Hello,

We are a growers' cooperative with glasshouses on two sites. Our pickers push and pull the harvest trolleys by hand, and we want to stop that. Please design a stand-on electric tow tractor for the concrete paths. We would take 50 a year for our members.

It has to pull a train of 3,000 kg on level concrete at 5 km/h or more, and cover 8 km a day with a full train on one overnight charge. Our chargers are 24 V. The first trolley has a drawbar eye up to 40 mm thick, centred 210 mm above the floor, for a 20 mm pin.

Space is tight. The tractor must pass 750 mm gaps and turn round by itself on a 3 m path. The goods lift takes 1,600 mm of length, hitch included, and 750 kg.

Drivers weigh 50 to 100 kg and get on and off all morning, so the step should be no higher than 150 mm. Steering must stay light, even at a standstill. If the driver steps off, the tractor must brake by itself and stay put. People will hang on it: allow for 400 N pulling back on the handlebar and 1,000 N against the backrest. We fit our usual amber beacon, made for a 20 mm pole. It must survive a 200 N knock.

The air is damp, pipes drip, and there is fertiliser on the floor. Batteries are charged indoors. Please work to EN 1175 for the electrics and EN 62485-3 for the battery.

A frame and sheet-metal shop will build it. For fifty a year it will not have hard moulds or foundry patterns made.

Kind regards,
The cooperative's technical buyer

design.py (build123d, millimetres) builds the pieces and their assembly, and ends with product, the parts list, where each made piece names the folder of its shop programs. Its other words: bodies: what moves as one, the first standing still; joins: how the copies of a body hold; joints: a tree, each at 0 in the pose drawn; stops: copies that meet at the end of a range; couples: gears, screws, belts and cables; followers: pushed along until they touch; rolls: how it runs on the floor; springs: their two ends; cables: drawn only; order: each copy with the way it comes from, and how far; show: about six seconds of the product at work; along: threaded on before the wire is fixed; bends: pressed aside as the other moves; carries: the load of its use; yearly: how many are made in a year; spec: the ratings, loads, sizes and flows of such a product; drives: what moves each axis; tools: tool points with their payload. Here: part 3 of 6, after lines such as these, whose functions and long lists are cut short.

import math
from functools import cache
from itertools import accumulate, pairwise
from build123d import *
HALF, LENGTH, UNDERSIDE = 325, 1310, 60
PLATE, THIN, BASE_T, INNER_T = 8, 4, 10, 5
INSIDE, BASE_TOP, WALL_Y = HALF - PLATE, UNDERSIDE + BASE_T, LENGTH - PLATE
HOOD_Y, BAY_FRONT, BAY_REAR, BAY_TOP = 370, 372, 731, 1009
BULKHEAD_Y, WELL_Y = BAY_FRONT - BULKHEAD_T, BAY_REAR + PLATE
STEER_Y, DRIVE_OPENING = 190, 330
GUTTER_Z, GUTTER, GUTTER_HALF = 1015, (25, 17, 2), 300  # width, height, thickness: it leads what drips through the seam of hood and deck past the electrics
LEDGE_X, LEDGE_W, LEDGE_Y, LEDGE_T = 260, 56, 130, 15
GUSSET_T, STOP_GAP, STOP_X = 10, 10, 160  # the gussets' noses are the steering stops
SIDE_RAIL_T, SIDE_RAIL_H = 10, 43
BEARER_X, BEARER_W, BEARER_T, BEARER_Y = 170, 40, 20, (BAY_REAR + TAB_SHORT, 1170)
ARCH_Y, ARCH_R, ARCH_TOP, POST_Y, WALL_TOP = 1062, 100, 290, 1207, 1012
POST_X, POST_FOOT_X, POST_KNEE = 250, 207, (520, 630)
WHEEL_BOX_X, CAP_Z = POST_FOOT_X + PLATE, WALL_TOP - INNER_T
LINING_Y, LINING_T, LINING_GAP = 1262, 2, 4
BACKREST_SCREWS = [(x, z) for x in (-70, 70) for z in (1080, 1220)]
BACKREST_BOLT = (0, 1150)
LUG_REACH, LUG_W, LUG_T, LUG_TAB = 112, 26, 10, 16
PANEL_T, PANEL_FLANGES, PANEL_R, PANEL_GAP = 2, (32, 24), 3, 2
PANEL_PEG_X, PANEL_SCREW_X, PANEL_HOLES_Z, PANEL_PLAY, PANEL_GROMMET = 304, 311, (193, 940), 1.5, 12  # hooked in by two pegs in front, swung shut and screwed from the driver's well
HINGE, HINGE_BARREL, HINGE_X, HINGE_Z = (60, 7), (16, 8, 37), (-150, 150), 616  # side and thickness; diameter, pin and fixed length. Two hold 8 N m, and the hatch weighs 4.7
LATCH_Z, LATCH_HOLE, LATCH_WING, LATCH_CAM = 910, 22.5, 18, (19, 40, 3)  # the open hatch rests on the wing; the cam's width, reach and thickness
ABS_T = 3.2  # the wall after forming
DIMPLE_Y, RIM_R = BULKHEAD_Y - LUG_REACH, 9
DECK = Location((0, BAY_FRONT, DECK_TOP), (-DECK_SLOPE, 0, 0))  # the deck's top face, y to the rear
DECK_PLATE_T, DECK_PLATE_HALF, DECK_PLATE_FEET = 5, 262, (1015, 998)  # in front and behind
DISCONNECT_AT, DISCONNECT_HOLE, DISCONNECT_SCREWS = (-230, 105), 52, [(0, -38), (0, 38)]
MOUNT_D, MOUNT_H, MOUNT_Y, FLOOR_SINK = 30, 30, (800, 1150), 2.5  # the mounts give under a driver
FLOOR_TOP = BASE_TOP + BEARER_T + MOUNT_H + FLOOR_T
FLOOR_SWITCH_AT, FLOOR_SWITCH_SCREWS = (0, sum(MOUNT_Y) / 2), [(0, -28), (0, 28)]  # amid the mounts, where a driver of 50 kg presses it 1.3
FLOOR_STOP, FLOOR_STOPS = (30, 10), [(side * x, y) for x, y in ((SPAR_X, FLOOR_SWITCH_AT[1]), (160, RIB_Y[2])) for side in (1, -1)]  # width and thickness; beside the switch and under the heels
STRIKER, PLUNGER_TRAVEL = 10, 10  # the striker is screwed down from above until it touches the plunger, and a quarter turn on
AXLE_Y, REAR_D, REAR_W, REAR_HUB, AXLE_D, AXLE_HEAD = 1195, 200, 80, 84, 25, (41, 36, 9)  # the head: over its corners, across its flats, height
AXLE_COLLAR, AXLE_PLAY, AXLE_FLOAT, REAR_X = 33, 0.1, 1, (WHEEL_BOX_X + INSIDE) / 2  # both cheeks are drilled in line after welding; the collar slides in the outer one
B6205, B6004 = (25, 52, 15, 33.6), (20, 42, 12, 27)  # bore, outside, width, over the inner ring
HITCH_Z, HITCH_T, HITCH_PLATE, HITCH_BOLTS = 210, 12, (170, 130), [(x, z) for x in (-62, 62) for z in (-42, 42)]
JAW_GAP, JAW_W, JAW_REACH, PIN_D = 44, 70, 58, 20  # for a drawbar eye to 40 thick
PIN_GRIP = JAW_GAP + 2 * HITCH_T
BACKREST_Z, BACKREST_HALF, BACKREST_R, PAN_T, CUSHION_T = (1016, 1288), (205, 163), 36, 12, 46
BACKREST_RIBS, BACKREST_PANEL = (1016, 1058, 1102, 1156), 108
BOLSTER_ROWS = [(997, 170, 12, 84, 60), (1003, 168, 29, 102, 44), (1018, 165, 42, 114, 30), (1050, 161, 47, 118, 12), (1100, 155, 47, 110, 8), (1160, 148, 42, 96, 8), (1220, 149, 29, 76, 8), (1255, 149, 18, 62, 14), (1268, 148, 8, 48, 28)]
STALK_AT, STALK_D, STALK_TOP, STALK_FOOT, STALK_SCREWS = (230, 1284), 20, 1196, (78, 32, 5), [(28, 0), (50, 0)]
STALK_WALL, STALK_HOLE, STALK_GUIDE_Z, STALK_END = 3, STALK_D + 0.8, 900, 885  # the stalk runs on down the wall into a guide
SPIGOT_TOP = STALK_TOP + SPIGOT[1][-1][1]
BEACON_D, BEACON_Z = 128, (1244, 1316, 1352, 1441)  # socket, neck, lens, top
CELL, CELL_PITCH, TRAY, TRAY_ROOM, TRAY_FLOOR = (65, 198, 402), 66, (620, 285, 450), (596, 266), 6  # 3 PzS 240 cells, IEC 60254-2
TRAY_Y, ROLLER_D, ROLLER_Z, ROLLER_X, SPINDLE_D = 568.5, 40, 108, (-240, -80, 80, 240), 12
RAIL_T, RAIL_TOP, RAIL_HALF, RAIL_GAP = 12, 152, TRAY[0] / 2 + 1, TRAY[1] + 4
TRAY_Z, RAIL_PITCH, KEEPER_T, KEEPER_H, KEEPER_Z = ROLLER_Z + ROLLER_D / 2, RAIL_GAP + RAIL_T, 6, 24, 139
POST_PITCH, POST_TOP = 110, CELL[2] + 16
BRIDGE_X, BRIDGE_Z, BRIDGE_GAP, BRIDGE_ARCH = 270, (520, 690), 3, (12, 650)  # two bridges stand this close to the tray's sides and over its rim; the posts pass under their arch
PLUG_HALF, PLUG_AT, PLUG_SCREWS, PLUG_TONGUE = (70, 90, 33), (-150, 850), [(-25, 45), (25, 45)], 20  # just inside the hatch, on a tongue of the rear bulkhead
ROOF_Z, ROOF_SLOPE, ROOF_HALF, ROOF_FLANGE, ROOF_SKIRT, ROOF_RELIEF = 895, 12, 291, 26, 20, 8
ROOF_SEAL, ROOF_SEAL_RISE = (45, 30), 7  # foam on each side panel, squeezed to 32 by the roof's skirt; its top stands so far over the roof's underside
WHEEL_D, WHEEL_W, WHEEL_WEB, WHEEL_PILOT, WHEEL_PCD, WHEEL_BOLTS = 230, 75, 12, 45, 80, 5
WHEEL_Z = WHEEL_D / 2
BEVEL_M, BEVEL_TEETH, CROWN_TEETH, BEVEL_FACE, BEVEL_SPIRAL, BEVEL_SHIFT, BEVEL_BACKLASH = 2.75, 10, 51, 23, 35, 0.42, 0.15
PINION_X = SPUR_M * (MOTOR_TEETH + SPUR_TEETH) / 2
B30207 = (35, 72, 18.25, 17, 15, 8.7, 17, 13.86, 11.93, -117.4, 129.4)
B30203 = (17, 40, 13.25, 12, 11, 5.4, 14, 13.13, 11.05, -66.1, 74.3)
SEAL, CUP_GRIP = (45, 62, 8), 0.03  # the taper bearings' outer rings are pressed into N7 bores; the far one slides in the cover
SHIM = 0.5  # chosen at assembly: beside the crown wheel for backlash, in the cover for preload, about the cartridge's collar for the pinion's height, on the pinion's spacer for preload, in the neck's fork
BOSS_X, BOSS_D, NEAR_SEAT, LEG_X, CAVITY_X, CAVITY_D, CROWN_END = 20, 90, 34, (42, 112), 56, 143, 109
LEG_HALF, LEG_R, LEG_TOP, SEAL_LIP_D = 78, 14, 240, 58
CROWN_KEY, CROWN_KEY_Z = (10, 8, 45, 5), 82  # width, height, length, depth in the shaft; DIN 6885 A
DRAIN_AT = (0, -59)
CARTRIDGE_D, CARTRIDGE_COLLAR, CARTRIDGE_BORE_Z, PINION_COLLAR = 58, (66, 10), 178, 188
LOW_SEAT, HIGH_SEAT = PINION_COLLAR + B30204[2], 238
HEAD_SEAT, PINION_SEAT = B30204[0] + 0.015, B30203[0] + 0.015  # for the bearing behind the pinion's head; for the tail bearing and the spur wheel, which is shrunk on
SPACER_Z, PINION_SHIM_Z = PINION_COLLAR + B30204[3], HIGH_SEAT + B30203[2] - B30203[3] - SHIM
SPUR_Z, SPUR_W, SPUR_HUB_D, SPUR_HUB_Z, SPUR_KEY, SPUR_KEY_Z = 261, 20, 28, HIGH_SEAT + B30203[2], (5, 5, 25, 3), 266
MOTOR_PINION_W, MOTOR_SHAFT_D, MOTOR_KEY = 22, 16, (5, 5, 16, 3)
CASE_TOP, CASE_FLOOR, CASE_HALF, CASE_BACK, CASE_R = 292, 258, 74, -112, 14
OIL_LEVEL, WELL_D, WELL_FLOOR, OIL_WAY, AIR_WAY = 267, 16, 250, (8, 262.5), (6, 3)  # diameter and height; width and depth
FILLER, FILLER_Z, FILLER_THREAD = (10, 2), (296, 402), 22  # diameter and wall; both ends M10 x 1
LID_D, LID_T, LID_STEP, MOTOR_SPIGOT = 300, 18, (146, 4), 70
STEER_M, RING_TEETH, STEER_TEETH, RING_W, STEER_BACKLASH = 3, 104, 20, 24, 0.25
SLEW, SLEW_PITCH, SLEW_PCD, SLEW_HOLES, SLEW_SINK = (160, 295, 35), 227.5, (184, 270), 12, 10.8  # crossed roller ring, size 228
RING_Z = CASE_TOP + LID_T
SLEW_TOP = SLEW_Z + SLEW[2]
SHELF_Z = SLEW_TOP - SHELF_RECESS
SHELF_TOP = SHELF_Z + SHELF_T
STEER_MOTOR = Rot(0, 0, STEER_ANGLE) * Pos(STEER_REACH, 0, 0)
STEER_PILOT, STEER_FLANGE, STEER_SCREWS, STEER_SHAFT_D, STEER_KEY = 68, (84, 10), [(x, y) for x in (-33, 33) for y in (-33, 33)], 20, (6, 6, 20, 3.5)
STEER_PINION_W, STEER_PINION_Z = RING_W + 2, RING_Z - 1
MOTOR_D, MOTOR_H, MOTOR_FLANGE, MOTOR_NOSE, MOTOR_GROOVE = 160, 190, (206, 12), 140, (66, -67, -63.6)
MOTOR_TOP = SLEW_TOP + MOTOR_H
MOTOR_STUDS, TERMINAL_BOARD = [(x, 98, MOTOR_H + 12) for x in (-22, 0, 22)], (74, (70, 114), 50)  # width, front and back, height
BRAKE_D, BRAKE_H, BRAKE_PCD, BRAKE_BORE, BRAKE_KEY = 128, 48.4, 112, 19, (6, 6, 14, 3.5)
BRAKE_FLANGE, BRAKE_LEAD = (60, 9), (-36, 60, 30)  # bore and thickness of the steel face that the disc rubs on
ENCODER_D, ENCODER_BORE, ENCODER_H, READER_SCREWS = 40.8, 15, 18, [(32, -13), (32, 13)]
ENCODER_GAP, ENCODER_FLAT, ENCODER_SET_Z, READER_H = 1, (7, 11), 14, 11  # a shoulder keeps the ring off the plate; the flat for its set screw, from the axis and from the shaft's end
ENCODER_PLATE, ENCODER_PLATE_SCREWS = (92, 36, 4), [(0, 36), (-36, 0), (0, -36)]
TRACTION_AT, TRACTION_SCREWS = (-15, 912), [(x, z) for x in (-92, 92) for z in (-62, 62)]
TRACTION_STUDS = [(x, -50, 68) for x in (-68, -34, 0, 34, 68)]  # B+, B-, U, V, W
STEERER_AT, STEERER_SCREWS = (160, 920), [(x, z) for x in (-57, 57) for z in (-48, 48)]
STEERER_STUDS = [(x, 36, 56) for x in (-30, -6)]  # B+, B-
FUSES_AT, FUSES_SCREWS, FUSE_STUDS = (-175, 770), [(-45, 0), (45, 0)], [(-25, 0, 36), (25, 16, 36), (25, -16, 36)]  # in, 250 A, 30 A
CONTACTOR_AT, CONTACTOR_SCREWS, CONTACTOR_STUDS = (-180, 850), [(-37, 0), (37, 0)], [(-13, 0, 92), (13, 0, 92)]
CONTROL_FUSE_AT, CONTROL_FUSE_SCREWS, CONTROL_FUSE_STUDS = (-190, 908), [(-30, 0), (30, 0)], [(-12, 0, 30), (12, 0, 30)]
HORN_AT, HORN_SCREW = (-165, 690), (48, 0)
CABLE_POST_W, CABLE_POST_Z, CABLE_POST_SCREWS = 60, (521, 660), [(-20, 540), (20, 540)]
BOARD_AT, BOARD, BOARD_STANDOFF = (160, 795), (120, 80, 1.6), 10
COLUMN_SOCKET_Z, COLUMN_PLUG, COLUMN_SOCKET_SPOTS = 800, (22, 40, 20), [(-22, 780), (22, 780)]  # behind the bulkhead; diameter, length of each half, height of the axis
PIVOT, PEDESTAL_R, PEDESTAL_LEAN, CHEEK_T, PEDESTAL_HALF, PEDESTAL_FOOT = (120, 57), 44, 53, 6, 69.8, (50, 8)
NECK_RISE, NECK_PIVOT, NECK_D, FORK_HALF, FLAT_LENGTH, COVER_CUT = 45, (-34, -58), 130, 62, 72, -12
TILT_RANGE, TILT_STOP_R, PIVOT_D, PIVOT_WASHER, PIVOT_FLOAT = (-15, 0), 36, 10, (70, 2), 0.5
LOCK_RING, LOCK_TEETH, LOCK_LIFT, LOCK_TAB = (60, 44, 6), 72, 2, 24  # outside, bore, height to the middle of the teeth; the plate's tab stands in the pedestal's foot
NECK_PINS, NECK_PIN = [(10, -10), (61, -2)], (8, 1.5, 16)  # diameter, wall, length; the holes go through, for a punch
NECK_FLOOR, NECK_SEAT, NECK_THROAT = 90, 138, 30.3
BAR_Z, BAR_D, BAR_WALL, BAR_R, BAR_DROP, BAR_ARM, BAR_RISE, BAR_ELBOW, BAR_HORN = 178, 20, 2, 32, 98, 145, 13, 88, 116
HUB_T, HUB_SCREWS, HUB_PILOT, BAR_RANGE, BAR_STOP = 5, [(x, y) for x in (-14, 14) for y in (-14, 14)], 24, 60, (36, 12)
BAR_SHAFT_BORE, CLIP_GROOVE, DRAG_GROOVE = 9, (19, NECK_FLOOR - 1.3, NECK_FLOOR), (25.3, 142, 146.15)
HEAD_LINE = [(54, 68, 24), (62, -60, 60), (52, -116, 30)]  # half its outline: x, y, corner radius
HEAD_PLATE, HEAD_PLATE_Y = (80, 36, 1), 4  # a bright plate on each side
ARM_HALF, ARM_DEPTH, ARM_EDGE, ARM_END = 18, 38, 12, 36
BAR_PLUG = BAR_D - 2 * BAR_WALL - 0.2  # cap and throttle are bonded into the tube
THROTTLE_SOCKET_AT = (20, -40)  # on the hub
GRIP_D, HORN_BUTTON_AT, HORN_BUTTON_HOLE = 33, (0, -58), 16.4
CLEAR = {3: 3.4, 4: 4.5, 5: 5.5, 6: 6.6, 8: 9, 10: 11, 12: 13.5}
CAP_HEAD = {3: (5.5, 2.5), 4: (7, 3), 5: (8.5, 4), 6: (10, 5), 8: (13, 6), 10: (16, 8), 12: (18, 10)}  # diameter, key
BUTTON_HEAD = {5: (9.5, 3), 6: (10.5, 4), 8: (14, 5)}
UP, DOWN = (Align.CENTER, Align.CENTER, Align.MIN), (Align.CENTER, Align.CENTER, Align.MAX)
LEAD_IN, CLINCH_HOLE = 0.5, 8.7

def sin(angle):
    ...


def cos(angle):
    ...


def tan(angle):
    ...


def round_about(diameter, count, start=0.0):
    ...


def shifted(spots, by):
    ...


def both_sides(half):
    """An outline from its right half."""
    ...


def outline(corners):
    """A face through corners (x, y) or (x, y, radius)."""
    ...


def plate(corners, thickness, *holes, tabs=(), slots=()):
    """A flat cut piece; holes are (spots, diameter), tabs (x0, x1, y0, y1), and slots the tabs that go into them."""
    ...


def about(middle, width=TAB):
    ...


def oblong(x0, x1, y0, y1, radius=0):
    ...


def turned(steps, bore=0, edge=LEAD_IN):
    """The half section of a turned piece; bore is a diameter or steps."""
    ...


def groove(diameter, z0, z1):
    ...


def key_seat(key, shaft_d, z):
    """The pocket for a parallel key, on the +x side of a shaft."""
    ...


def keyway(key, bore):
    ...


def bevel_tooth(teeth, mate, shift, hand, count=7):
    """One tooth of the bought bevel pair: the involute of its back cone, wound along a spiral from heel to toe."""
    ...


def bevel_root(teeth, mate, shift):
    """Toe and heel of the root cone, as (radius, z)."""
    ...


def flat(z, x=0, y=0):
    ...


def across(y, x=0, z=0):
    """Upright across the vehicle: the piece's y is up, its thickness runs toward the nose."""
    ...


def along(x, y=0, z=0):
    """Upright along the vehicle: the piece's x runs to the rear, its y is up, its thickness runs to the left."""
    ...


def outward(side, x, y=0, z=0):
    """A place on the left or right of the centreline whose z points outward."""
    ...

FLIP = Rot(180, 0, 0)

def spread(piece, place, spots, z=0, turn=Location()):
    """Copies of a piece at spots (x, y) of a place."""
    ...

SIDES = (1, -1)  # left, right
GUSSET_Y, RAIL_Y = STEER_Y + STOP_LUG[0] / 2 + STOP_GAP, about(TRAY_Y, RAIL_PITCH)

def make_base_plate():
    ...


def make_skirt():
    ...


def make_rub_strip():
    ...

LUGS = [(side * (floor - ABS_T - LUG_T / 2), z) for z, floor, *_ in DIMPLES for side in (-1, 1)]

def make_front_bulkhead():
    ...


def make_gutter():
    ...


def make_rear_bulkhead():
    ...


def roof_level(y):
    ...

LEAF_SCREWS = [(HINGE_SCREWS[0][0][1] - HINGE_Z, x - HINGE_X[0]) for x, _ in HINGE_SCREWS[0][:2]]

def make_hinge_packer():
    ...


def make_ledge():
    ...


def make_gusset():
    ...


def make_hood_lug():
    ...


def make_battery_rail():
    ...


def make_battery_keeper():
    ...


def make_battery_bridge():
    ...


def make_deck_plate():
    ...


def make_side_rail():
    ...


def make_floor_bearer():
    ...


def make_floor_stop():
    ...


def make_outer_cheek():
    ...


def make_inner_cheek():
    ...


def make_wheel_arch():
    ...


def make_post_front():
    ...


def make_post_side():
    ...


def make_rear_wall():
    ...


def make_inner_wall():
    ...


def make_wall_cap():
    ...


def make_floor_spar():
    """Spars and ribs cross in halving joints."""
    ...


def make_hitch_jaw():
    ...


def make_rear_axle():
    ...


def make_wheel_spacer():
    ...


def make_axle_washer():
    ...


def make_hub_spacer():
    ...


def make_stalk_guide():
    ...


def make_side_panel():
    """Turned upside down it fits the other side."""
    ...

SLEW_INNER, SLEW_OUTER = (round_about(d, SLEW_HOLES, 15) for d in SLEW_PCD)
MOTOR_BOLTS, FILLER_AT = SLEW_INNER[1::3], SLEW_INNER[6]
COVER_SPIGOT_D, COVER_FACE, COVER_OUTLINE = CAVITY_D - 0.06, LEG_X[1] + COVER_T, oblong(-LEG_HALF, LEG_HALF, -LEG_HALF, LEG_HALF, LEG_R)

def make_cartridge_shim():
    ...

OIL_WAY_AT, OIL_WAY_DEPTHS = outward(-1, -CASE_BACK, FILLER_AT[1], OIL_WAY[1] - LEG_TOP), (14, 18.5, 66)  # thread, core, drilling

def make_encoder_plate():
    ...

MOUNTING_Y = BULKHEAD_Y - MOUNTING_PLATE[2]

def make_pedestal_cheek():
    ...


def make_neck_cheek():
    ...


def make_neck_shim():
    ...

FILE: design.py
def make_head_plate():
    length, width, thickness = HEAD_PLATE
    return plate(oblong(*about(0, length), *about(0, width), 4), thickness)


def head_side(side):
    """The middle of a side of the head, z outward."""
    (x0, y0, _), (x1, y1, _) = HEAD_LINE[:2]
    x = x0 + (x1 - x0) * (HEAD_PLATE_Y - y0) / (y1 - y0)
    return Plane((side * x, HEAD_PLATE_Y, 0), x_dir=(side * (x1 - x0), y1 - y0, 0), z_dir=(side * (y0 - y1), x1 - x0, 0)).location


GRIP_CAP = -20, [(BAR_PLUG, 0), (GRIP_D, 4)]


def make_grip_cap():
    with BuildPart() as cap:
        revolve(turned(GRIP_CAP, edge=1), Axis.Z)
    return cap.part


# ======== Bought: fasteners and bearings


def socket(key, depth):
    with BuildPart() as hollow:
        with BuildSketch():
            RegularPolygon(key / 2, 6, major_radius=False)
        extrude(amount=-depth)
    return hollow.part


def shank(size, length):
    return [(0, -length), (size / 2 - min(0.12 * size, 0.6), -length), (size / 2, min(0.12 * size, 0.6) - length), (size / 2, 0)]


def screw(size, length, head, key=0):
    """head: its half section from the shank outward and up to the axis."""
    with BuildPart() as piece:
        revolve(Plane.XZ * outline([*shank(size, length), *head]), Axis.Z)
        if key:
            with Locations((0, 0, head[-1][1])):
                add(socket(key, 0.42 * size), mode=Mode.SUBTRACT)
    return piece.part


@cache
def cap_screw(size, length):
    diameter, key = CAP_HEAD[size]
    return screw(size, length, [(diameter / 2, 0), (diameter / 2, 0.9 * size), (diameter / 2 - 0.09 * size, size), (0, size)], key)


@cache
def button_screw(size, length):
    diameter, key = BUTTON_HEAD[size]
    return screw(size, length, [(diameter / 2, 0), (diameter / 2, 0.08 * size), (0.39 * diameter, 0.42 * size, 0.35 * size), (0.22 * diameter, 0.55 * size), (0, 0.55 * size)], key)


@cache
def set_screw(size, length):
    with BuildPart() as piece:
        revolve(Plane.XZ * outline([*shank(size, length), (0, 0)]), Axis.Z)
        add(socket(size / 2, 0.39 * length), mode=Mode.SUBTRACT)
    return piece.part


@cache
def nut(size, flats, height):
    with BuildPart() as piece:
        with BuildSketch():
            RegularPolygon(flats / 2, 6, major_radius=False)
        extrude(amount=height)
        revolve(turned((0, [(flats * 1.16, height)]), edge=min(flats * 0.08, height / 4)), Axis.Z, mode=Mode.INTERSECT)
        if size:
            Hole(size / 2)
    return piece.part


@cache
def lock_nut(size, flats, height):
    with BuildPart() as piece:
        add(nut(0, flats, height))
        with Locations((0, 0, height)):  # the collar round its nylon ring
            Cone(0.47 * flats, 0.4 * flats, 0.3 * size, align=UP)
        Hole(size / 2)
    return piece.part


@cache
def hexagon_bolt(size, length, flats, height):
    with BuildPart() as bolt:
        add(nut(0, flats, height))
        revolve(Plane.XZ * outline([*shank(size, length), (0, 0)]), Axis.Z)
    return bolt.part


@cache
def ring(outside, bore, height):
    with BuildPart() as piece:
        Cylinder(outside / 2, height, align=UP)
        Hole(bore / 2)
    return piece.part


@cache
def stepped(start, *rows, bore=0, edge=LEAD_IN):
    with BuildPart() as piece:
        revolve(turned((start, rows), bore, edge), Axis.Z)
    return piece.part


@cache
def o_ring(bore, cord):
    with BuildPart() as piece:
        Torus((bore + cord) / 2, cord / 2)
    return piece.part


def make_clinch_nut():
    return stepped(-0.9, (CLINCH_HOLE, 0), (11, 4), bore=6, edge=0)


SUNK_HEAD = 13.4, 3.72  # ISO 10642 M6


@cache
def sunk_screw(length):
    diameter, depth = SUNK_HEAD
    with BuildPart() as piece:
        revolve(Plane.XZ * outline([*shank(6, length)[:-1], (3, -depth), (diameter / 2, 0), (0, 0)]), Axis.Z)
        add(socket(4, 2.5), mode=Mode.SUBTRACT)
    return piece.part


def make_eye_bolt():
    with BuildPart() as bolt:
        add(screw(12, 20.5, [(15, 0), (15, 4.5), (3.4, 10), (0, 10)]))
        with Locations((0, 0, 26)):
            Torus(21, 6, rotation=(90, 0, 0))
    return bolt.part


def hinge_leaf(side, start, end):
    """A leaf on one side of the pin, which lies along y, with its length of the barrel."""
    (size, thickness), barrel = HINGE, HINGE_BARREL[0] / 2
    with BuildPart() as leaf:
        add(plate([(side * (barrel + 0.3), -size / 2), (side * size / 2, -size / 2, 3), (side * size / 2, size / 2, 3), (side * (barrel + 0.3), size / 2)], thickness))
        with Locations((side * barrel / 2, (start + end) / 2)):
            Box(barrel + 1, end - start, thickness, align=UP)
        with Locations((0, (start + end) / 2, barrel)):
            Cylinder(barrel, end - start, rotation=(90, 0, 0))
        with Locations(*[(-side * x, y, thickness) for x, y in LEAF_SCREWS]):
            CounterSinkHole(3.2, SUNK_HEAD[0] / 2, counter_sink_angle=90)
        with Locations((0, 0, barrel)):
            Cylinder(HINGE_BARREL[1] / 2 + 0.03 * (side > 0), size - 1, rotation=(90, 0, 0), mode=Mode.SUBTRACT if side > 0 else Mode.ADD)
    return leaf.part


def make_fixed_leaf():
    return hinge_leaf(-1, -HINGE[0] / 2, HINGE_BARREL[2] - HINGE[0] / 2)


def make_moving_leaf():
    return hinge_leaf(1, HINGE_BARREL[2] - HINGE[0] / 2 + 0.2, HINGE[0] / 2)


LATCH_GRIP = PANEL_T + PLATE + 0.2  # from the hatch's face to the cam


def make_latch_body():
    return stepped(0.2 - LATCH_GRIP, (22, 0), (28, 4), bore=12.1)


def make_latch_wing():
    with BuildPart() as wing:
        revolve(turned((-LATCH_GRIP, [(12, 4.1), (20, 7)])), Axis.Z)
        extrude(Plane.YZ * outline(both_sides([(9, 6), (20, 10, 3), (20, LATCH_WING, 4)])), 3, both=True)
        with Locations(Pos(0, 0, -LATCH_GRIP) * FLIP):
            Box(8, 8, LATCH_CAM[2] - 0.2, align=UP)
        with Locations((0, 0, -LATCH_GRIP - LATCH_CAM[2])):
            Cylinder(2.5, 12, align=UP, mode=Mode.SUBTRACT)
    return wing.part


def make_latch_cam():
    width, reach, thickness = LATCH_CAM
    with BuildPart() as cam:
        with BuildSketch():
            with Locations((0, (reach - width / 2) / 2)):
                SlotOverall(reach + width / 2, width, rotation=90)
            Rectangle(8.1, 8.1, mode=Mode.SUBTRACT)
        extrude(amount=thickness)
    return cam.part


@cache
def lock_ring():
    """Radial teeth of 60 degrees on one face; a second ring, turned over, meshes with it."""
    outside, bore, middle = LOCK_RING
    with BuildPart() as gap:
        for r in (bore / 2 - 1, outside / 2 + 1):
            half = r * tan(90 / LOCK_TEETH)
            with BuildSketch(Plane.YZ.offset(r)):
                Polygon((0, middle - half * tan(60)), (2 * half, middle + half * tan(60)), (-2 * half, middle + half * tan(60)), align=None)
        loft(ruled=True)
    with BuildPart() as toothed:
        add(ring(outside, bore, middle + 0.6))
        with PolarLocations(0, LOCK_TEETH, 90 / LOCK_TEETH):
            add(gap.part, mode=Mode.SUBTRACT)
    return toothed.part


def make_neck_pin():
    """Drawn as it sits in its hole, from z = 0 down."""
    diameter, wall, length = NECK_PIN
    with BuildPart() as pin:
        Cylinder(diameter / 2, length, align=DOWN)
        chamfer(pin.edges().filter_by(GeomType.CIRCLE), 1.8, wall / 2)
        Hole(diameter / 2 - wall)
        Box(1, diameter, length, align=(Align.CENTER, Align.MAX, Align.MAX), mode=Mode.SUBTRACT)
    return pin.part


def make_star_knob():
    with BuildPart() as knob:
        with BuildSketch(Plane.XY.offset(17)) as star:
            Circle(25)
            with PolarLocations(28, 7):
                Circle(7.5, mode=Mode.SUBTRACT)
            fillet(star.vertices(), 3)
        extrude(amount=17)
        with Locations((0, 0, -11)):
            Sphere(45, mode=Mode.INTERSECT)
        fillet(knob.faces().sort_by(Axis.Z)[-1].edges(), 1.5)
        Cylinder(9, 17, align=UP)
        Hole(PIVOT_D / 2)
    return knob.part


def make_r_clip(wire=4, length=78):
    grip, loop, bend, y = (PIN_D + wire) / 2 + 0.05, 2.4 * wire, 2 * wire, 3.2 * wire
    x = math.sqrt((grip + bend) ** 2 - y ** 2)
    back = -x - math.sqrt((bend + loop) ** 2 - (y - loop) ** 2)
    f, g, tip = loop / (loop + bend), grip / (grip + bend), length + back - loop - wire / 2
    with BuildPart() as clip:
        with BuildLine() as path:
            Line((tip, 0), (back, 0))
            a = TangentArc((back, 0), (back + f * (-x - back), loop + f * (y - loop)), tangent=(-1, 0))
            b = TangentArc(a @ 1, (-g * x, g * y), tangent=a % 1)
            c = TangentArc(b @ 1, (g * x, g * y), tangent=b % 1)
            TangentArc(c @ 1, (x + 0.77 * bend, y - 0.64 * bend), tangent=c % 1)
        with BuildSketch(Plane((tip, 0, 0), z_dir=(-1, 0, 0))):
            Circle(wire / 2)
        sweep(path=path.line)
    return clip.part

def make_circlip():
    inner = CLIP_GROOVE[0] / 2
    with BuildPart() as clip:
        with BuildSketch():
            with Locations((0, 0.5)):
                Circle(inner + 2.1)
            with Locations((0, -inner - 1)):
                Rectangle(11.6, 5)
            Circle(inner, mode=Mode.SUBTRACT)
            Rectangle(3.6, 20, align=(Align.CENTER, Align.MAX), mode=Mode.SUBTRACT)
            with Locations((-3.8, -inner - 1.6), (3.8, -inner - 1.6)):
                Circle(1, mode=Mode.SUBTRACT)
        extrude(amount=1.2)
    return clip.part


@cache
def parallel_key(key):
    width, height, length, _ = key
    with BuildPart() as piece:
        with BuildSketch():
            SlotOverall(length, width)
        extrude(amount=height)
        chamfer(piece.edges().filter_by(Plane.XY), 0.3)
    return piece.part


@cache
def ball_outer(size):
    return stepped(0, (size[1], size[2]), bore=size[3] + 0.6, edge=0.3)


@cache
def ball_inner(size):
    return stepped(0, (size[3], size[2]), bore=size[0], edge=0.3)


@cache
def taper_outer(size):
    _, outside, _, _, width, _, _, angle, _, apex, _ = size
    with BuildPart() as cup:
        Cylinder(outside / 2, width, align=UP)
        fillet(cup.edges().filter_by(GeomType.CIRCLE).sort_by(Axis.Z)[0], 1)
        Cone(0.06 - apex * tan(angle), 0.06 + (width - apex) * tan(angle), width, align=UP, mode=Mode.SUBTRACT)
    return cup.part


@cache
def taper_inner(size):
    bore, _, total, width, _, roller, count, angle, lean, apex, reach = size
    long, low, high, slope = 0.68 * width, total - 0.87 * width, total - 0.19 * width, tan(2 * lean - angle)
    r_low, r_high = (low - apex) * slope + 0.1, (high - apex) * slope + 0.1
    with BuildPart() as cone:
        revolve(Plane.XZ * outline([(bore / 2, total - width, 0.5), (r_low + 0.12 * roller, total - width), (r_low + 0.12 * roller, low), (r_low, low), (r_high, high), (r_high + 0.35 * roller, high), (r_high + 0.35 * roller, total), (bore / 2, total, 1)]), Axis.Z)
        with Locations(*[Rot(0, 0, 360 * (k + 0.5) / count) * Pos(0, 0, apex) * Rot(0, lean, 0) * Pos(0, 0, reach) for k in range(count)]):
            Cone((reach - long / 2) * tan(angle - lean), (reach + long / 2) * tan(angle - lean), long)
    return cone.part


def slew_ring(edge, gap, holes, sunk_from):
    pitch, middle, roller = SLEW_PITCH / 2, SLEW[2] / 2, 9.9
    track = [(pitch + gap, SLEW[2]), (pitch + gap, middle + roller), (pitch + gap + roller, middle), (pitch + gap, middle - roller), (pitch + gap, 0)]
    lead = math.copysign(1.5, pitch - edge)
    with BuildPart() as piece:
        revolve(Plane.XZ * outline([(edge + lead, 0), (edge, 1.5), (edge, SLEW[2] - 1.5), (edge + lead, SLEW[2]), *track]), Axis.Z)
        with Locations(*[Pos(x, y) * sunk_from for x, y in holes]):
            CounterBoreHole(CLEAR[10] / 2, 8.75, SLEW_SINK, SLEW[2])
    return piece.part


def make_slewing_outer_ring():
    return slew_ring(SLEW[1] / 2, 0.05, SLEW_OUTER, FLIP)


def make_slewing_inner_ring():
    return slew_ring(SLEW[0] / 2, -0.05, SLEW_INNER, Pos(0, 0, SLEW[2]))


def make_shaft_seal():
    r, room, w = SEAL[0] / 2, (SEAL[1] - SEAL[0]) / 2, SEAL[2]
    case = [(0.93, 0), (1, 0.1), (1, 0.9), (0.93, 1), (0.76, 1), (0.72, 0.95), (0.72, 0.28)]
    lip = [(0.3, 0.28), (0.25, 0.42), (0.3, 0.56), (0.3, 0.76), (0.36, 0.8), (0.36, 0.88), (0.3, 0.95), (0.23, 0.95), (0, 0.72), (0.205, 0.28), (0.22, 0)]
    with BuildPart() as seal:
        revolve(Plane.XZ * outline([*((r + a * room, b * w) for a, b in case), *((r + a * w, b * w) for a, b in lip)]), Axis.Z)
    return seal.part


def make_oil_plug():
    return screw(12, 12, [(8.5, 0), (8.5, 2.5), (8, 3), (0, 3)], 6)


BREATHER_THREAD = 10


def make_breather():
    """The filler tube's cap, with the dipstick."""
    seat = FILLER_Z[1] - BREATHER_THREAD
    with BuildPart() as breather:
        add(nut(0, 16, BREATHER_THREAD + 3))
        Cylinder(FILLER[0] / 2, BREATHER_THREAD, align=UP, mode=Mode.SUBTRACT)
        with Locations((0, 0, BREATHER_THREAD + 3)):
            Cone(7, 5.5, 8, align=UP)
            Cylinder(1.25, seat + BREATHER_THREAD + 3 - OIL_LEVEL + 8, align=DOWN)
    return breather.part


def grommet(hole, wall, leads, lip=2):
    """leads: place and diameter of each hole through it."""
    with BuildPart() as rubber:
        add(stepped(-lip, (hole + 2 * lip, 0), (hole, wall), (hole + 2 * lip, wall + lip), edge=0.4 * lip))
        for spot, diameter in leads:
            with Locations(spot):
                Hole(diameter / 2)
    return rubber.part


# ======== Bought: wheels and drives


def tread(diameter, rim, width):
    with BuildPart() as tyre:
        revolve(Plane.XZ * outline([(rim / 2, -width / 2), (diameter / 2, -width / 2, 6), (diameter / 2, width / 2, 6), (rim / 2, width / 2)]), Axis.Z)
    return tyre.part


def make_drive_tyre():
    return tread(WHEEL_D, WHEEL_D - 44, WHEEL_W)


def make_drive_wheel():
    rim, half, pilot = WHEEL_D / 2 - 22, WHEEL_W / 2, WHEEL_PILOT / 2
    section = [(pilot, -WHEEL_WEB), (rim - 9, -WHEEL_WEB, 6), (rim - 7, -half), (rim, -half), (rim, half), (rim - 7, half), (rim - 9, 0, 6), (pilot + 1, 0), (pilot, -1)]
    with BuildPart() as wheel:
        revolve(Plane.XZ * outline(section), Axis.Z)
        with PolarLocations(WHEEL_PCD / 2, WHEEL_BOLTS):
            Hole(CLEAR[10] / 2)
    return wheel.part


def make_rear_tyre():
    return tread(REAR_D, REAR_D - 36, REAR_W)


def make_rear_wheel():
    rim, half, hub, seat = REAR_D / 2 - 18, REAR_W / 2, REAR_HUB / 2, (B6205[1] - 0.015) / 2
    side = [(seat - 3, hub - B6205[2]), (seat, hub - B6205[2]), (seat, hub), (seat + 8, hub), (seat + 10, 5, 6), (rim - 9, 5, 6), (rim - 6, half), (rim, half)]
    with BuildPart() as wheel:
        revolve(Plane.XZ * outline([*side, *((r, -z, *rest) for r, z, *rest in side[::-1])]), Axis.Z)
    return wheel.part


def make_crown_wheel():
    """Its apex is the origin."""
    (toe, heel), bore = bevel_root(CROWN_TEETH, BEVEL_TEETH, -BEVEL_SHIFT), B30207[0] / 2
    near, far = NEAR_SEAT + B30207[2] + SHIM - PINION_X, CROWN_END - PINION_X
    with BuildPart() as crown:
        revolve(Plane.XZ * outline([(bore, near), (25, near), (25, toe[1] + 3, 3), (toe[0] - 1, toe[1] + 3), toe, heel, (heel[0] - 1, 27), (27, 28), (21, far), (bore, far)]), Axis.Z)
        with PolarLocations(0, CROWN_TEETH, 90 + 180 / CROWN_TEETH):
            add(bevel_tooth(CROWN_TEETH, BEVEL_TEETH, -BEVEL_SHIFT, 1))
        extrude(keyway(CROWN_KEY, 2 * bore), 50, both=True, mode=Mode.SUBTRACT)
    return crown.part


PINION_THREAD = SPUR_Z + SPUR_W - 1 - WHEEL_Z, CASE_TOP - 2 - WHEEL_Z


def make_bevel_pinion():
    """Its apex is the origin."""
    (toe, heel), r, collar = bevel_root(BEVEL_TEETH, CROWN_TEETH, BEVEL_SHIFT), PINION_SEAT / 2, PINION_COLLAR - WHEEL_Z
    (start, end), head, step = PINION_THREAD, HEAD_SEAT / 2, SPACER_Z - LEAD_IN - WHEEL_Z
    seats = [(13.5, heel[1] + 1.5), (13.5, collar), (head, collar), (head, step - LEAD_IN), (head - LEAD_IN, step), (r, step), (r, start - LEAD_IN)]
    with BuildPart() as pinion:
        revolve(Plane.XZ * outline([(0, toe[1]), toe, heel, *seats, (8, start), (8, end - 1), (7, end), (0, end)]), Axis.Z)
        with PolarLocations(0, BEVEL_TEETH):
            add(bevel_tooth(BEVEL_TEETH, CROWN_TEETH, BEVEL_SHIFT, -1))
        add(key_seat(SPUR_KEY, B30203[0], SPUR_KEY_Z - WHEEL_Z), mode=Mode.SUBTRACT)
    return pinion.part


BRAKE_SCREWS, MOTOR_FACE = round_about(BRAKE_PCD, 3, 90), RING_Z + LID_STEP[1] + 1 - SLEW_TOP
MOTOR_PINION_Z, ROTOR_D, ROTOR_Z = SPUR_Z - 1, 88, (20, 150)
ROTOR_TIP, MOTOR_KEY_Z, BRAKE_KEY_Z = MOTOR_PINION_Z + 0.5 - SLEW_TOP, MOTOR_PINION_Z + MOTOR_PINION_W / 2, MOTOR_TOP + BRAKE_FLANGE[1] + 11
CABLE_POST_HOLES = [Plane((x, TERMINAL_BOARD[1][1], z - SLEW_TOP), z_dir=(0, 1, 0)).location for x, z in CABLE_POST_SCREWS]


def make_traction_stator():
    """The flange's underside is z = 0."""
    with BuildPart() as motor:
        revolve(turned((MOTOR_FACE - 15, [(MOTOR_SPIGOT - 0.04, MOTOR_FACE), (MOTOR_NOSE, 0), (MOTOR_FLANGE[0], MOTOR_FLANGE[1]), (MOTOR_D - 12, MOTOR_H - 24), (MOTOR_D, MOTOR_H)]), 22.1, 1), Axis.Z)
        revolve(groove(*MOTOR_GROOVE), Axis.Z, mode=Mode.SUBTRACT)
        with Locations((0, 0, MOTOR_FLANGE[1])):
            with PolarLocations(MOTOR_D / 2 - 4, 24, 7.5):  # cooling ribs
                Box(8, 5, MOTOR_H - 30, align=UP)
        with Locations((0, 0, ROTOR_Z[0] - 10)):
            Cylinder(ROTOR_D / 2 + 0.5, ROTOR_Z[1] - ROTOR_Z[0] + 20, align=UP, mode=Mode.SUBTRACT)
        extrude(Plane.XY.offset(MOTOR_H) * outline(oblong(*about(0, TERMINAL_BOARD[0]), *TERMINAL_BOARD[1])), -TERMINAL_BOARD[2])
        with Locations(*CABLE_POST_HOLES):
            Hole(3, 12)
        with Locations(*MOTOR_STUDS):
            Cylinder(6, 12, align=DOWN)
        with Locations(*[(x, y, MOTOR_FLANGE[1]) for x, y in [*MOTOR_BOLTS, FILLER_AT]]):
            Hole(CLEAR[10] / 2, MOTOR_FLANGE[1] + 1)
        with Locations(*[(x, y, MOTOR_H) for x, y in BRAKE_SCREWS]):
            Hole(3, 16)
    return motor.part


def make_traction_rotor():
    seat = MOTOR_H + BRAKE_FLANGE[1] + BRAKE_H + ENCODER_PLATE[2] + ENCODER_GAP
    steps = ROTOR_TIP, [(MOTOR_SHAFT_D - 0.01, MOTOR_PINION_Z + MOTOR_PINION_W - SLEW_TOP), (22, ROTOR_Z[0]), (ROTOR_D, ROTOR_Z[1]), (22, MOTOR_H + BRAKE_FLANGE[1] + 0.2), (BRAKE_BORE, seat), (ENCODER_BORE - 0.03, seat + ENCODER_H + 1)]
    with BuildPart() as rotor:
        revolve(turned(steps), Axis.Z)
        add([key_seat(MOTOR_KEY, MOTOR_SHAFT_D, MOTOR_KEY_Z - SLEW_TOP), key_seat(BRAKE_KEY, BRAKE_BORE, BRAKE_KEY_Z - SLEW_TOP)], mode=Mode.SUBTRACT)
        with Locations((0, 0, ROTOR_TIP)):
            Hole(3, 17)
        with Locations((-ENCODER_FLAT[0], 0, steps[1][-1][1])):
            Box(2, ENCODER_BORE, ENCODER_FLAT[1], align=(Align.MAX, Align.CENTER, Align.MAX), mode=Mode.SUBTRACT)
    return rotor.part


def make_brake_flange():
    with BuildPart() as flange:
        add(stepped(0, (BRAKE_D, BRAKE_FLANGE[1]), bore=BRAKE_FLANGE[0]))
        with Locations(*BRAKE_SCREWS):
            Hole(CLEAR[6] / 2)
    return flange.part


def make_brake_body():
    with BuildPart() as brake:
        revolve(turned((10.4, [(BRAKE_D, 17.5), (BRAKE_D - 6, 18), (BRAKE_D, BRAKE_H)]), 40), Axis.Z)  # armature and coil housing
        with Locations(*BRAKE_SCREWS):
            Cylinder(5.5, 11, align=UP)
            Hole(CLEAR[6] / 2)
        with Locations(*[(x, y, BRAKE_H) for x, y in ENCODER_PLATE_SCREWS]):
            Hole(2, 10)
        with Locations(BRAKE_LEAD):
            Cylinder(9, 12, align=DOWN)
    return brake.part


def make_brake_disc():
    with BuildPart() as disc:
        revolve(turned((0.2, [(95, 10.2), (34, 21)]), BRAKE_BORE), Axis.Z)
        extrude(keyway(BRAKE_KEY, BRAKE_BORE), 30, mode=Mode.SUBTRACT)
    return disc.part


ENCODER_SET = Plane((-ENCODER_FLAT[0] - 6, 0, ENCODER_SET_Z), z_dir=(-1, 0, 0)).location  # the top of the set screw


def make_encoder_ring():
    with BuildPart() as wheel:
        add(stepped(0, (ENCODER_D, 10), (27, ENCODER_H), bore=ENCODER_BORE))
        with Locations(ENCODER_SET):
            Cylinder(2, 16, mode=Mode.SUBTRACT)
    return wheel.part


def make_encoder_reader():
    with BuildPart() as reader:
        extrude(outline(oblong(ENCODER_D / 2 + 0.2, 38, -17.5, 17.5, 1.5)), READER_H)
        with Locations(*[(x, y, READER_H) for x, y in READER_SCREWS]):
            CounterBoreHole(CLEAR[3] / 2, 3, 4.5, READER_H)
    return reader.part


STEER_NOSE, STEER_MOTOR_H = STEER_PINION_Z + STEER_PINION_W + 3 - SHELF_TOP, 245


def make_steering_motor():
    """The flange's underside is z = 0."""
    side, thickness = STEER_FLANGE
    with BuildPart() as motor:
        add(plate(oblong(-side / 2, side / 2, -side / 2, side / 2, 8), thickness, (STEER_SCREWS, CLEAR[6])))
        revolve(turned((STEER_NOSE, [(STEER_PILOT - 0.05, 1), (72, 88), (80, 100), (77, 212), (80, 222), (56, STEER_MOTOR_H)]), edge=1.5), Axis.Z)  # nose, planetary stages, motor, encoder
        with Locations((0, 0, STEER_NOSE)):
            Hole(12.55, 60)
    return motor.part


def make_steering_output():
    tip, shoulder = STEER_PINION_Z + 0.5 - SHELF_TOP, STEER_PINION_Z + STEER_PINION_W - SHELF_TOP
    with BuildPart() as shaft:
        revolve(turned((tip, [(STEER_SHAFT_D - 0.01, shoulder), (25, STEER_NOSE + 59.9)])), Axis.Z)
        add(key_seat(STEER_KEY, STEER_SHAFT_D, shoulder - STEER_PINION_W / 2), mode=Mode.SUBTRACT)
        with Locations((0, 0, tip)):
            Hole(4, 22)
    return shaft.part


def make_centre_switch():
    return stepped(-45, (10, -40), (12, 10), (10.5, 28))


# ======== Bought: battery and electrics


def make_battery_tray():
    length, width, height = TRAY
    with BuildPart() as tray:
        extrude(outline(oblong(-length / 2, length / 2, -width / 2, width / 2, 5)), height)
        with Locations((0, 0, TRAY_FLOOR)):  # its wall takes in the lining and the packers
            Box(*TRAY_ROOM, height, align=UP, mode=Mode.SUBTRACT)
        with Locations((0, 0, height - 22)):  # lifting eyes
            Cylinder(12.5, length, rotation=(0, 90, 0), mode=Mode.SUBTRACT)
    return tray.part


def make_roof_seal():
    """Cut to the slope between the side panel's flanges, and drawn unsqueezed."""
    width, height = ROOF_SEAL
    ends = BAY_FRONT + PANEL_PLAY + PANEL_T, BAY_REAR - PANEL_T
    top = [(y, roof_level(y) + ROOF_SEAL_RISE) for y in ends]
    return plate([*top, *((y, z - height / cos(ROOF_SLOPE)) for y, z in top[::-1])], width)


def make_battery_cell():
    with BuildPart() as cell:
        extrude(outline(oblong(-CELL[0] / 2, CELL[0] / 2, -CELL[1] / 2, CELL[1] / 2, 4)), CELL[2])
        with Locations((0, -POST_PITCH / 2, CELL[2]), (0, POST_PITCH / 2, CELL[2])):
            Cylinder(12, POST_TOP - CELL[2], align=UP)
        with Locations((0, 0, CELL[2])):  # vent plug
            Cylinder(17, 12, align=UP)
    return cell.part


def make_battery_roller():
    """Its shell turns on the spindle; drawn as one."""
    body, ends = RAIL_GAP / 2 - 3, RAIL_GAP / 2 + RAIL_T
    return stepped(-ends, (SPINDLE_D, -body - 2.5), (18, -body), (ROLLER_D, body), (18, body + 2.5), (SPINDLE_D, ends))


def housing(size, screws, foot, body, studs=(), stud_d=14, plug=None):
    """An electric unit on a foot with clearance holes for M6; its terminals and its socket stand on the body."""
    with BuildPart() as unit:
        add(plate(oblong(-size[0] / 2, size[0] / 2, -size[1] / 2, size[1] / 2, 5), foot, (screws, CLEAR[6])))
        extrude(outline(oblong(-body[0] / 2, body[0] / 2, -body[1] / 2, body[1] / 2, 8)), body[2])
        chamfer(unit.faces().sort_by(Axis.Z)[-1].edges(), 3)
        for x, y, z in studs:
            with Locations((x, y, z)):
                Cylinder(stud_d / 2, z - foot, align=DOWN)
        if plug:
            with Locations(plug[:3]):
                Box(*plug[3:], plug[2] - foot, align=DOWN)
    return unit.part


TRACTION_PLUG, STEERER_PLUG = (20, 20, 72, 70, 24), (0, -30, 60, 76, 20)  # x, y, top, length, width


def make_traction_controller():
    return housing((200, 150), TRACTION_SCREWS, 10, (168, 146, 58), TRACTION_STUDS, 16, TRACTION_PLUG)


def make_steering_controller():
    return housing((130, 116), STEERER_SCREWS, 10, (100, 112, 48), STEERER_STUDS, 12, STEERER_PLUG)


def make_fuse_block():
    with BuildPart() as block:
        add(housing((106, 60), FUSES_SCREWS, 6, (76, 56, 22), FUSE_STUDS))
        for x, y, _ in FUSE_STUDS[1:]:  # the two strip fuses
            with Locations(Location((0, y / 2, 22), (0, 0, math.degrees(math.atan2(y, 2 * x))))):
                Box(50, 10, 5, align=UP)
    return block.part


def make_contactor():
    return housing((90, 40), CONTACTOR_SCREWS, 6, (60, 58, 80), CONTACTOR_STUDS, 16)


def make_control_fuse():
    return housing((74, 20), CONTROL_FUSE_SCREWS, 6, (44, 22, 24), CONTROL_FUSE_STUDS, 7)


def make_horn():
    with BuildPart() as sounder:
        add(plate(oblong(0, HORN_SCREW[0] + 10, -10, 10, 4), 4, ([HORN_SCREW], CLEAR[6])))
        revolve(turned((0, [(44, 20), (70, 30), (52, 36)]), edge=2), Axis.Z)
    return sounder.part


def make_battery_socket():
    width, length, height = PLUG_HALF
    return plate(oblong(*about(0, width), 0, length, 3), height, (PLUG_SCREWS, CLEAR[6]))


def make_battery_plug():
    width, length, height = PLUG_HALF
    with BuildPart() as plug:
        add(plate(oblong(*about(0, width), -length, 0, 3), height))
        with Locations((0, -length / 2, height)):  # its handle
            Box(width, 14, 36, align=UP)
            Box(width - 14, 14, 26, align=UP, mode=Mode.SUBTRACT)
    return plug.part


def make_column_socket():
    """On a foot behind the front bulkhead; its mouth is z = 0."""
    diameter, length, height = COLUMN_PLUG
    with BuildPart() as coupler:
        add(stepped(-length, (diameter - 4, 6 - length), (diameter, 0), edge=1))
        with Locations((0, -height, -length / 2)):
            Box(12, height, 20, align=(Align.CENTER, Align.MIN, Align.CENTER))
        extrude(Plane.XZ.offset(height) * outline(oblong(-30, 30, *about(-length / 2, 20), 4)), -4)
        with Locations(*[(x, -height, z - COLUMN_SOCKET_Z) for x, z in COLUMN_SOCKET_SPOTS]):
            Cylinder(CLEAR[6] / 2, 10, rotation=(90, 0, 0), mode=Mode.SUBTRACT)
    return coupler.part


def make_column_plug():
    diameter, length, _ = COLUMN_PLUG
    return stepped(0, (diameter + 3, 14), (diameter, length - 6), (diameter - 4, length), edge=1)


def throttle_coupler():
    """Each half of the plug in the throttle's lead."""
    return plate(oblong(-5, 5, 0, 15, 1), 14)


DISCONNECT_STUDS, DISCONNECT_CONTACT = [(-12, 0, -84), (12, 0, -84)], ((0, 15, -78), (20, 10, 12))  # the auxiliary contact's middle and size


def make_disconnect_body():
    with BuildPart() as body:
        revolve(turned((-72, [(DISCONNECT_HOLE - 2, 0), (94, 14), (26, 30)]), edge=2), Axis.Z)
        with Locations(*DISCONNECT_STUDS):
            Cylinder(7, 14, align=UP)
        with Locations(DISCONNECT_CONTACT[0]):
            Box(*DISCONNECT_CONTACT[1])
        with Locations(*[(x, y, 14) for x, y in DISCONNECT_SCREWS]):
            CounterBoreHole(CLEAR[5] / 2, 5, 6, 14)
        with Locations((0, 0, 30)):
            Hole(6.05, 38)
    return body.part


def make_disconnect_knob():
    with BuildPart() as knob:
        revolve(Plane.XZ * outline([(0, 0), (6, 0), (6, 38), (13, 38), (14, 58, 2), (27.5, 60, 2), (27.5, 69, 6), (14, 77, 20), (0, 78)]), Axis.Z)
    return knob.part


def make_key_switch():
    with BuildPart() as switch:
        revolve(turned((-52, [(20, -22), (22, 0), (29, 12)]), edge=1), Axis.Z)
        with Locations((0, 0, 12)):
            Hole(7.05, 20)
    return switch.part


def make_key():
    with BuildPart() as key:
        revolve(turned((-7.9, [(14, 13)])), Axis.Z)
        extrude(Plane.YZ * outline(both_sides([(4, 12), (4, 18), (11, 22, 4), (11, 40, 8)])), 1.5, both=True)
    return key.part


DISPLAY_FACE, DISPLAY_BODY, POD_STEM = Location((0, 6, 35), (-48, 0, 0)), (44, 16), 34
DISPLAY_SET = DISPLAY_FACE * outward(1, DISPLAY_BODY[0] / 2 + 8, 0, -7)  # the top of its set screw


def make_instrument_pod():
    with BuildPart() as pod:
        revolve(Plane.XZ * outline([(0, -POD_STEM), (26, -POD_STEM), (26, 0), (40, 0), (40, 4), (35, 6), (27, 57, 16), (0, 57)]), Axis.Z)
        with Locations(DISPLAY_FACE):
            Box(100, 100, 60, align=UP, mode=Mode.SUBTRACT)
            Hole(DISPLAY_BODY[0] / 2 + 0.15, DISPLAY_BODY[1])
        with Locations(DISPLAY_SET):
            Cylinder(2, 18, mode=Mode.SUBTRACT)
        with Locations((0, 0, 30)):  # for the lead
            Cylinder(8, POD_STEM + 30, align=DOWN, mode=Mode.SUBTRACT)
    return pod.part


def make_display():
    diameter, depth = DISPLAY_BODY
    return stepped(-depth, (diameter - 6, 4 - depth), (diameter, 0), (diameter + 3, 1.5))


def make_horn_button():
    return stepped(-19, (14, -12), (16, 0), (19, 2), (13, 3.5))


def make_floor_switch():
    with BuildPart() as switch:
        add(plate(oblong(-15, 15, -36, 36, 4), 6, (FLOOR_SWITCH_SCREWS, CLEAR[5])))
        Box(30, 42, 26, align=UP)
        revolve(turned((24, [(16, 33)]), edge=1), Axis.Z)
        with Locations((0, 0, 33)):
            Hole(4.55, PLUNGER_TRAVEL + 15)
    return switch.part


def make_floor_plunger():
    return stepped(18, (9, FLOOR_TOP - STRIKER - BASE_TOP), edge=1)


def make_floor_mount():
    with BuildPart() as mount:
        add(screw(8, BEARER_T, [(MOUNT_D / 2, 0), (MOUNT_D / 2, MOUNT_H - 2), (0, MOUNT_H - 2)]))
        with Locations((0, 0, MOUNT_H)):
            Hole(6.55, 14)
    return mount.part


def make_floor_mount_top():
    return stepped(MOUNT_H - 10, (13, MOUNT_H - 2), (MOUNT_D, MOUNT_H), bore=8, edge=0)


def make_standoff():
    with BuildPart() as standoff:
        add(hexagon_bolt(3, 6, 5.5, BOARD_STANDOFF))
        with Locations((0, 0, BOARD_STANDOFF)):
            Hole(1.5, 7)
    return standoff.part


GRIP_LENGTH = BAR_HORN - ARM_END - 0.5


def make_grip():
    return stepped(0, (GRIP_D, GRIP_LENGTH), bore=BAR_D - 0.4, edge=1)


def make_throttle_stem():
    return stepped(-20, (BAR_PLUG, 0), (30, 3), (12, 30))


def make_throttle_rocker():
    with BuildPart() as rocker:
        for z, size in ((3.2, 0.62), (18, 1), (44, 1)):
            with BuildSketch(Plane.XY.offset(z)):
                add(outline([(x * size, y * size, r * size) for x, y, r in ((31, 0, 6), (8, 17, 30), (-16, 29, 5), (-21, 0, 30), (-16, -29, 5), (8, -17, 30))]))
        loft(ruled=True)
        chamfer(rocker.faces().sort_by(Axis.Z)[-1].edges(), 2)
        Cylinder(6.05, 30.1, align=UP, mode=Mode.SUBTRACT)
        with Locations((0, 0, 44)):  # the recess of its screw
            Hole(3, 3)
    return rocker.part


BEACON_SET = Plane((0, STALK_D / 2 + 5, 24), z_dir=(0, 1, 0)).location  # the top of its clamping screw


def make_beacon_base():
    socket_z, neck, lens, _ = (z - BEACON_Z[0] for z in BEACON_Z)
    bore, seat, r = STALK_D / 2 + 0.15, SPIGOT_TOP - BEACON_Z[0], BEACON_D / 2
    with BuildPart() as base:
        revolve(Plane.XZ * outline([(bore, 0), (13.5, 0), (15, neck - 14, 20), (24, neck + 2, 4), (r - 6, neck + 10, 12), (r, lens - 10, 6), (r, lens), (0, lens), (0, seat), (bore, seat)]), Axis.Z)
        with Locations(BEACON_SET):
            Cylinder(2, 12, mode=Mode.SUBTRACT)
    return base.part


def make_beacon_lens():
    height, r = BEACON_Z[3] - BEACON_Z[2], BEACON_D / 2
    ribs = [point for z in (10, 20, 30) for point in ((r - z / 12, z - 1.5), (r - z / 12 - 1.2, z), (r - z / 12 - 0.2, z + 1.5))]
    with BuildPart() as lens:
        revolve(Plane.XZ * outline([(0, 0), (r, 0), *ribs, (r - 7, height, 52), (0, height)]), Axis.Z)
    return lens.part


def backrest_outline(inset=0):
    (low, high), (wide, narrow) = BACKREST_Z, BACKREST_HALF
    return outline(both_sides([(wide - inset, low + inset, BACKREST_R), (narrow - inset, high - inset, BACKREST_R - inset)]))


def make_backrest_pan():
    with BuildPart() as pan:
        extrude(backrest_outline(2), PAN_T)
        chamfer(pan.faces().sort_by(Axis.Z)[0].edges(), 4)
        with Locations(*BACKREST_SCREWS, BACKREST_BOLT):
            Hole(4)
    return pan.part


def pad(corners, height, edge):
    with BuildPart() as piece:
        extrude(outline(corners), height)
        fillet(piece.faces().sort_by(Axis.Z)[-1].edges(), edge)
    return piece.part


def make_backrest_cushion():
    with BuildPart() as bolster:
        for z, x, half, front, back in BOLSTER_ROWS:
            with BuildSketch(Plane((x, z, (front + back) / 2), x_dir=(1, 0, 0), z_dir=(0, 1, 0))):
                RectangleRounded(2 * half, front - back, 0.8 * min(half, (front - back) / 2))
        loft()
    with BuildPart() as cushion:
        extrude(backrest_outline(), CUSHION_T)
        fillet(cushion.faces().sort_by(Axis.Z)[-1].edges(), 18)
        for low, high in pairwise(BACKREST_RIBS):
            add(pad(oblong(-BACKREST_PANEL - 16, BACKREST_PANEL + 16, low + 1, high - 1, 14), CUSHION_T + 13, 12))
        add(pad(both_sides([(BACKREST_PANEL, BACKREST_RIBS[-1] + 1, 16), (BACKREST_HALF[1] - 16, BACKREST_Z[1] - 5, 20)]), CUSHION_T + 15, 14))
        add([bolster.part, bolster.part.mirror(Plane.YZ)])
    return cushion.part


# ======== Places

STEER = flat(0, 0, STEER_Y)
WHEEL = along(0, STEER_Y, WHEEL_Z)
PINION = flat(0, PINION_X, STEER_Y)
OIL_PLUGS = [WHEEL * Pos(*DRAIN_AT, COVER_FACE), STEER * flat(LEG_TOP) * OIL_WAY_AT]
STEERER = STEER * STEER_MOTOR
STEER_OUTPUT = STEERER * Rot(0, 0, 180 + 180 / STEER_TEETH)
BRAKE = STEER * flat(MOTOR_TOP + BRAKE_FLANGE[1])
MOTOR_ENCODER = BRAKE * flat(BRAKE_H)
ELECTRICS = across(MOUNTING_Y)
TILT = DECK * Pos(0, *PIVOT)
COLUMN = TILT * Plane((0, 0, 0), x_dir=(-1, 0, 0), z_dir=(0, cos(NECK_RISE), sin(NECK_RISE))).location * Pos(0, -NECK_PIVOT[1], -NECK_PIVOT[0])
BAR = COLUMN * flat(BAR_Z)
BAR_ENCODER = COLUMN * flat(NECK_FLOOR) * FLIP
HITCH = across(LENGTH + HITCH_T, 0, HITCH_Z)
HITCH_PIN = flat(HITCH_Z + PIN_GRIP / 2, 0, LENGTH + HITCH_T + JAW_REACH)
BACKREST = across(WALL_Y - PLATE)
STALK = flat(WALL_TOP, *STALK_AT)
PLUG = across(BAY_REAR, *PLUG_AT) * Rot(0, 0, 90)
COLUMN_SOCKET = flat(COLUMN_SOCKET_Z, 0, BAY_FRONT + COLUMN_PLUG[2])
THROTTLE_SOCKET = BAR * flat(HUB_T / 2, *THROTTLE_SOCKET_AT)
HINGES = [Plane((x, WELL_Y + PANEL_T, HINGE_Z), x_dir=(0, 0, 1), z_dir=(0, 1, 0)).location for x in HINGE_X]
LATCH = across(WELL_Y + PANEL_T, 0, LATCH_Z) * Rot(0, 180, 0)
CELLS = [flat(TRAY_Z + TRAY_FLOOR, (k - 4) * CELL_PITCH, TRAY_Y + CELL_PITCH / 2) * Rot(0, 0, 180 * k) for k in range(9)]
CELLS += [flat(TRAY_Z + TRAY_FLOOR, (1 - k) * 3 * CELL_PITCH, TRAY_Y - CELL[1] / 2 - 1) * Rot(0, 0, -90) for k in range(3)]


def cheek_pair(inner, thickness):
    return [along(inner), along(-inner - thickness)]


AXLES = [outward(side, REAR_X, AXLE_Y, REAR_D / 2) for side in SIDES]
NECK_SIDES = [COLUMN * Plane((x, 0, 0), x_dir=(0, 0, 1), z_dir=(-1, 0, 0)).location for x in (-FORK_HALF, FORK_HALF + CHEEK_T)]
NECK_OUTSIDE = [NECK_SIDES[0] * flat(CHEEK_T), NECK_SIDES[1]]
REAR_BEARINGS = [axle * flat(z) for axle in AXLES for z in (-REAR_HUB / 2, REAR_HUB / 2 - B6205[2])]
BAR_BEARINGS = [COLUMN * flat(z) for z in (NECK_FLOOR, NECK_SEAT - B6004[2])]
HEAD_BEARING, TAIL_BEARING = PINION * flat(LOW_SEAT) * FLIP, PINION * flat(HIGH_SEAT)
ENCODER_PLATES = [MOTOR_ENCODER, BAR_ENCODER]
MOTOR_READER, BAR_READER = (place * flat(ENCODER_PLATE[2]) for place in ENCODER_PLATES)
MOTOR_RING, BAR_RING = MOTOR_READER * flat(ENCODER_GAP), BAR_READER * flat(ENCODER_GAP) * Rot(0, 0, -90)
UNDER_DECK, PANEL_FRONT = -ABS_T - DECK_PLATE_T, BAY_FRONT + PANEL_PLAY + PANEL_T


def seated(place, key, shaft_d, z):
    return place * Plane((shaft_d / 2 - key[3], 0, z), x_dir=(0, 0, 1), z_dir=(1, 0, 0)).location * parallel_key(key)

def unit_screws(length, at, spots, foot):
    return spread(cap_screw(6, length), ELECTRICS, shifted(spots, at), foot)


if __name__ == "__main__":
    ledge, gusset, lug, rail, keeper, side_rail, bearer = make_ledge(), make_gusset(), make_hood_lug(), make_battery_rail(), make_battery_keeper(), make_side_rail(), make_floor_bearer()
    outer_cheek, inner_cheek, arch, post_front, post_side, panel = make_outer_cheek(), make_inner_cheek(), make_wheel_arch(), make_post_front(), make_post_side(), make_side_panel()
    axle, wheel_spacer, hub_spacer, rear_wheel, rear_tyre, jaw = make_rear_axle(), make_wheel_spacer(), make_hub_spacer(), make_rear_wheel(), make_rear_tyre(), make_hitch_jaw()
    axle_washer, mount, mount_top, cartridge_shim, oil_plug = make_axle_washer(), make_floor_mount(), make_floor_mount_top(), make_cartridge_shim(), make_oil_plug()
    pedestal_cheek, neck_cheek, encoder_plate, grip = make_pedestal_cheek(), make_neck_cheek(), make_encoder_plate(), make_grip()
    cell, roller, clinch_nut, encoder_ring, reader = make_battery_cell(), make_battery_roller(), make_clinch_nut(), make_encoder_ring(), make_encoder_reader()
    neck_pin, spar, roof_seal = make_neck_pin(), make_floor_spar(), make_roof_seal()
    bridge, packer, fixed_leaf, moving_leaf, neck_shim, head_plate = make_battery_bridge(), make_hinge_packer(), make_fixed_leaf(), make_moving_leaf(), make_neck_shim(), make_head_plate()
    assembly = Compound(children=[
        flat(UNDERSIDE) * make_base_plate(),  # Base plate-1
        flat(UNDERSIDE) * make_skirt(),  # Skirt-1
        flat(UNDERSIDE) * make_rub_strip(),  # Rub strip-1
        across(BAY_FRONT) * make_front_bulkhead(),  # Front bulkhead-1
        across(WELL_Y) * make_rear_bulkhead(),  # Rear bulkhead-1
        *[flat(SHELF_Z - LEDGE_T, side * LEDGE_X) * ledge for side in SIDES],  # Ledge
        *[place * gusset for place in (across(GUSSET_Y + GUSSET_T), across(GUSSET_Y) * Rot(0, 180, 0))],  # Gusset
        *[along(x - LUG_T / 2, DIMPLE_Y, z) * lug for x, z in LUGS],  # Hood lug
        flat(GUTTER_Z, 0, BULKHEAD_Y) * make_gutter(),  # Gutter-1
        *[place * bridge for place in cheek_pair(BRIDGE_X - PLATE / 2, PLATE)],  # Battery bridge
        *[across(y + RAIL_T / 2) * rail for y in RAIL_Y],  # Battery rail
        DECK * make_deck_plate(),  # Deck plate-1
        *[place * Pos(0, BASE_TOP) * side_rail for place in cheek_pair(INSIDE - SIDE_RAIL_T, SIDE_RAIL_T)],  # Side rail
        *[flat(BASE_TOP, side * BEARER_X) * bearer for side in SIDES],  # Floor bearer
        *spread(make_floor_stop(), flat(0, 0, FLOOR_STOP[1] / 2), FLOOR_STOPS, 0, across(0)),  # Floor stop
        *[place * outer_cheek for place in cheek_pair(INSIDE, PLATE)],  # Outer cheek
        *[place * inner_cheek for place in cheek_pair(POST_FOOT_X, PLATE)],  # Inner cheek
        *[place * arch for place in cheek_pair(WHEEL_BOX_X, INSIDE - WHEEL_BOX_X)],  # Wheel arch
        *[place * post_front for place in (across(POST_Y + THIN), across(POST_Y) * Rot(0, 180, 0))],  # Post front
        *[across((POST_Y + THIN + WALL_Y) / 2) * Rot(0, turn, 0) * post_side for turn in (0, 180)],  # Post side
        across(LENGTH) * make_rear_wall(),  # Rear wall-1
        across(LINING_Y + INNER_T) * make_inner_wall(),  # Inner wall-1
        flat(STALK_GUIDE_Z) * make_stalk_guide(),  # Stalk guide-1
        flat(CAP_Z) * make_wall_cap(),  # Wall cap-1
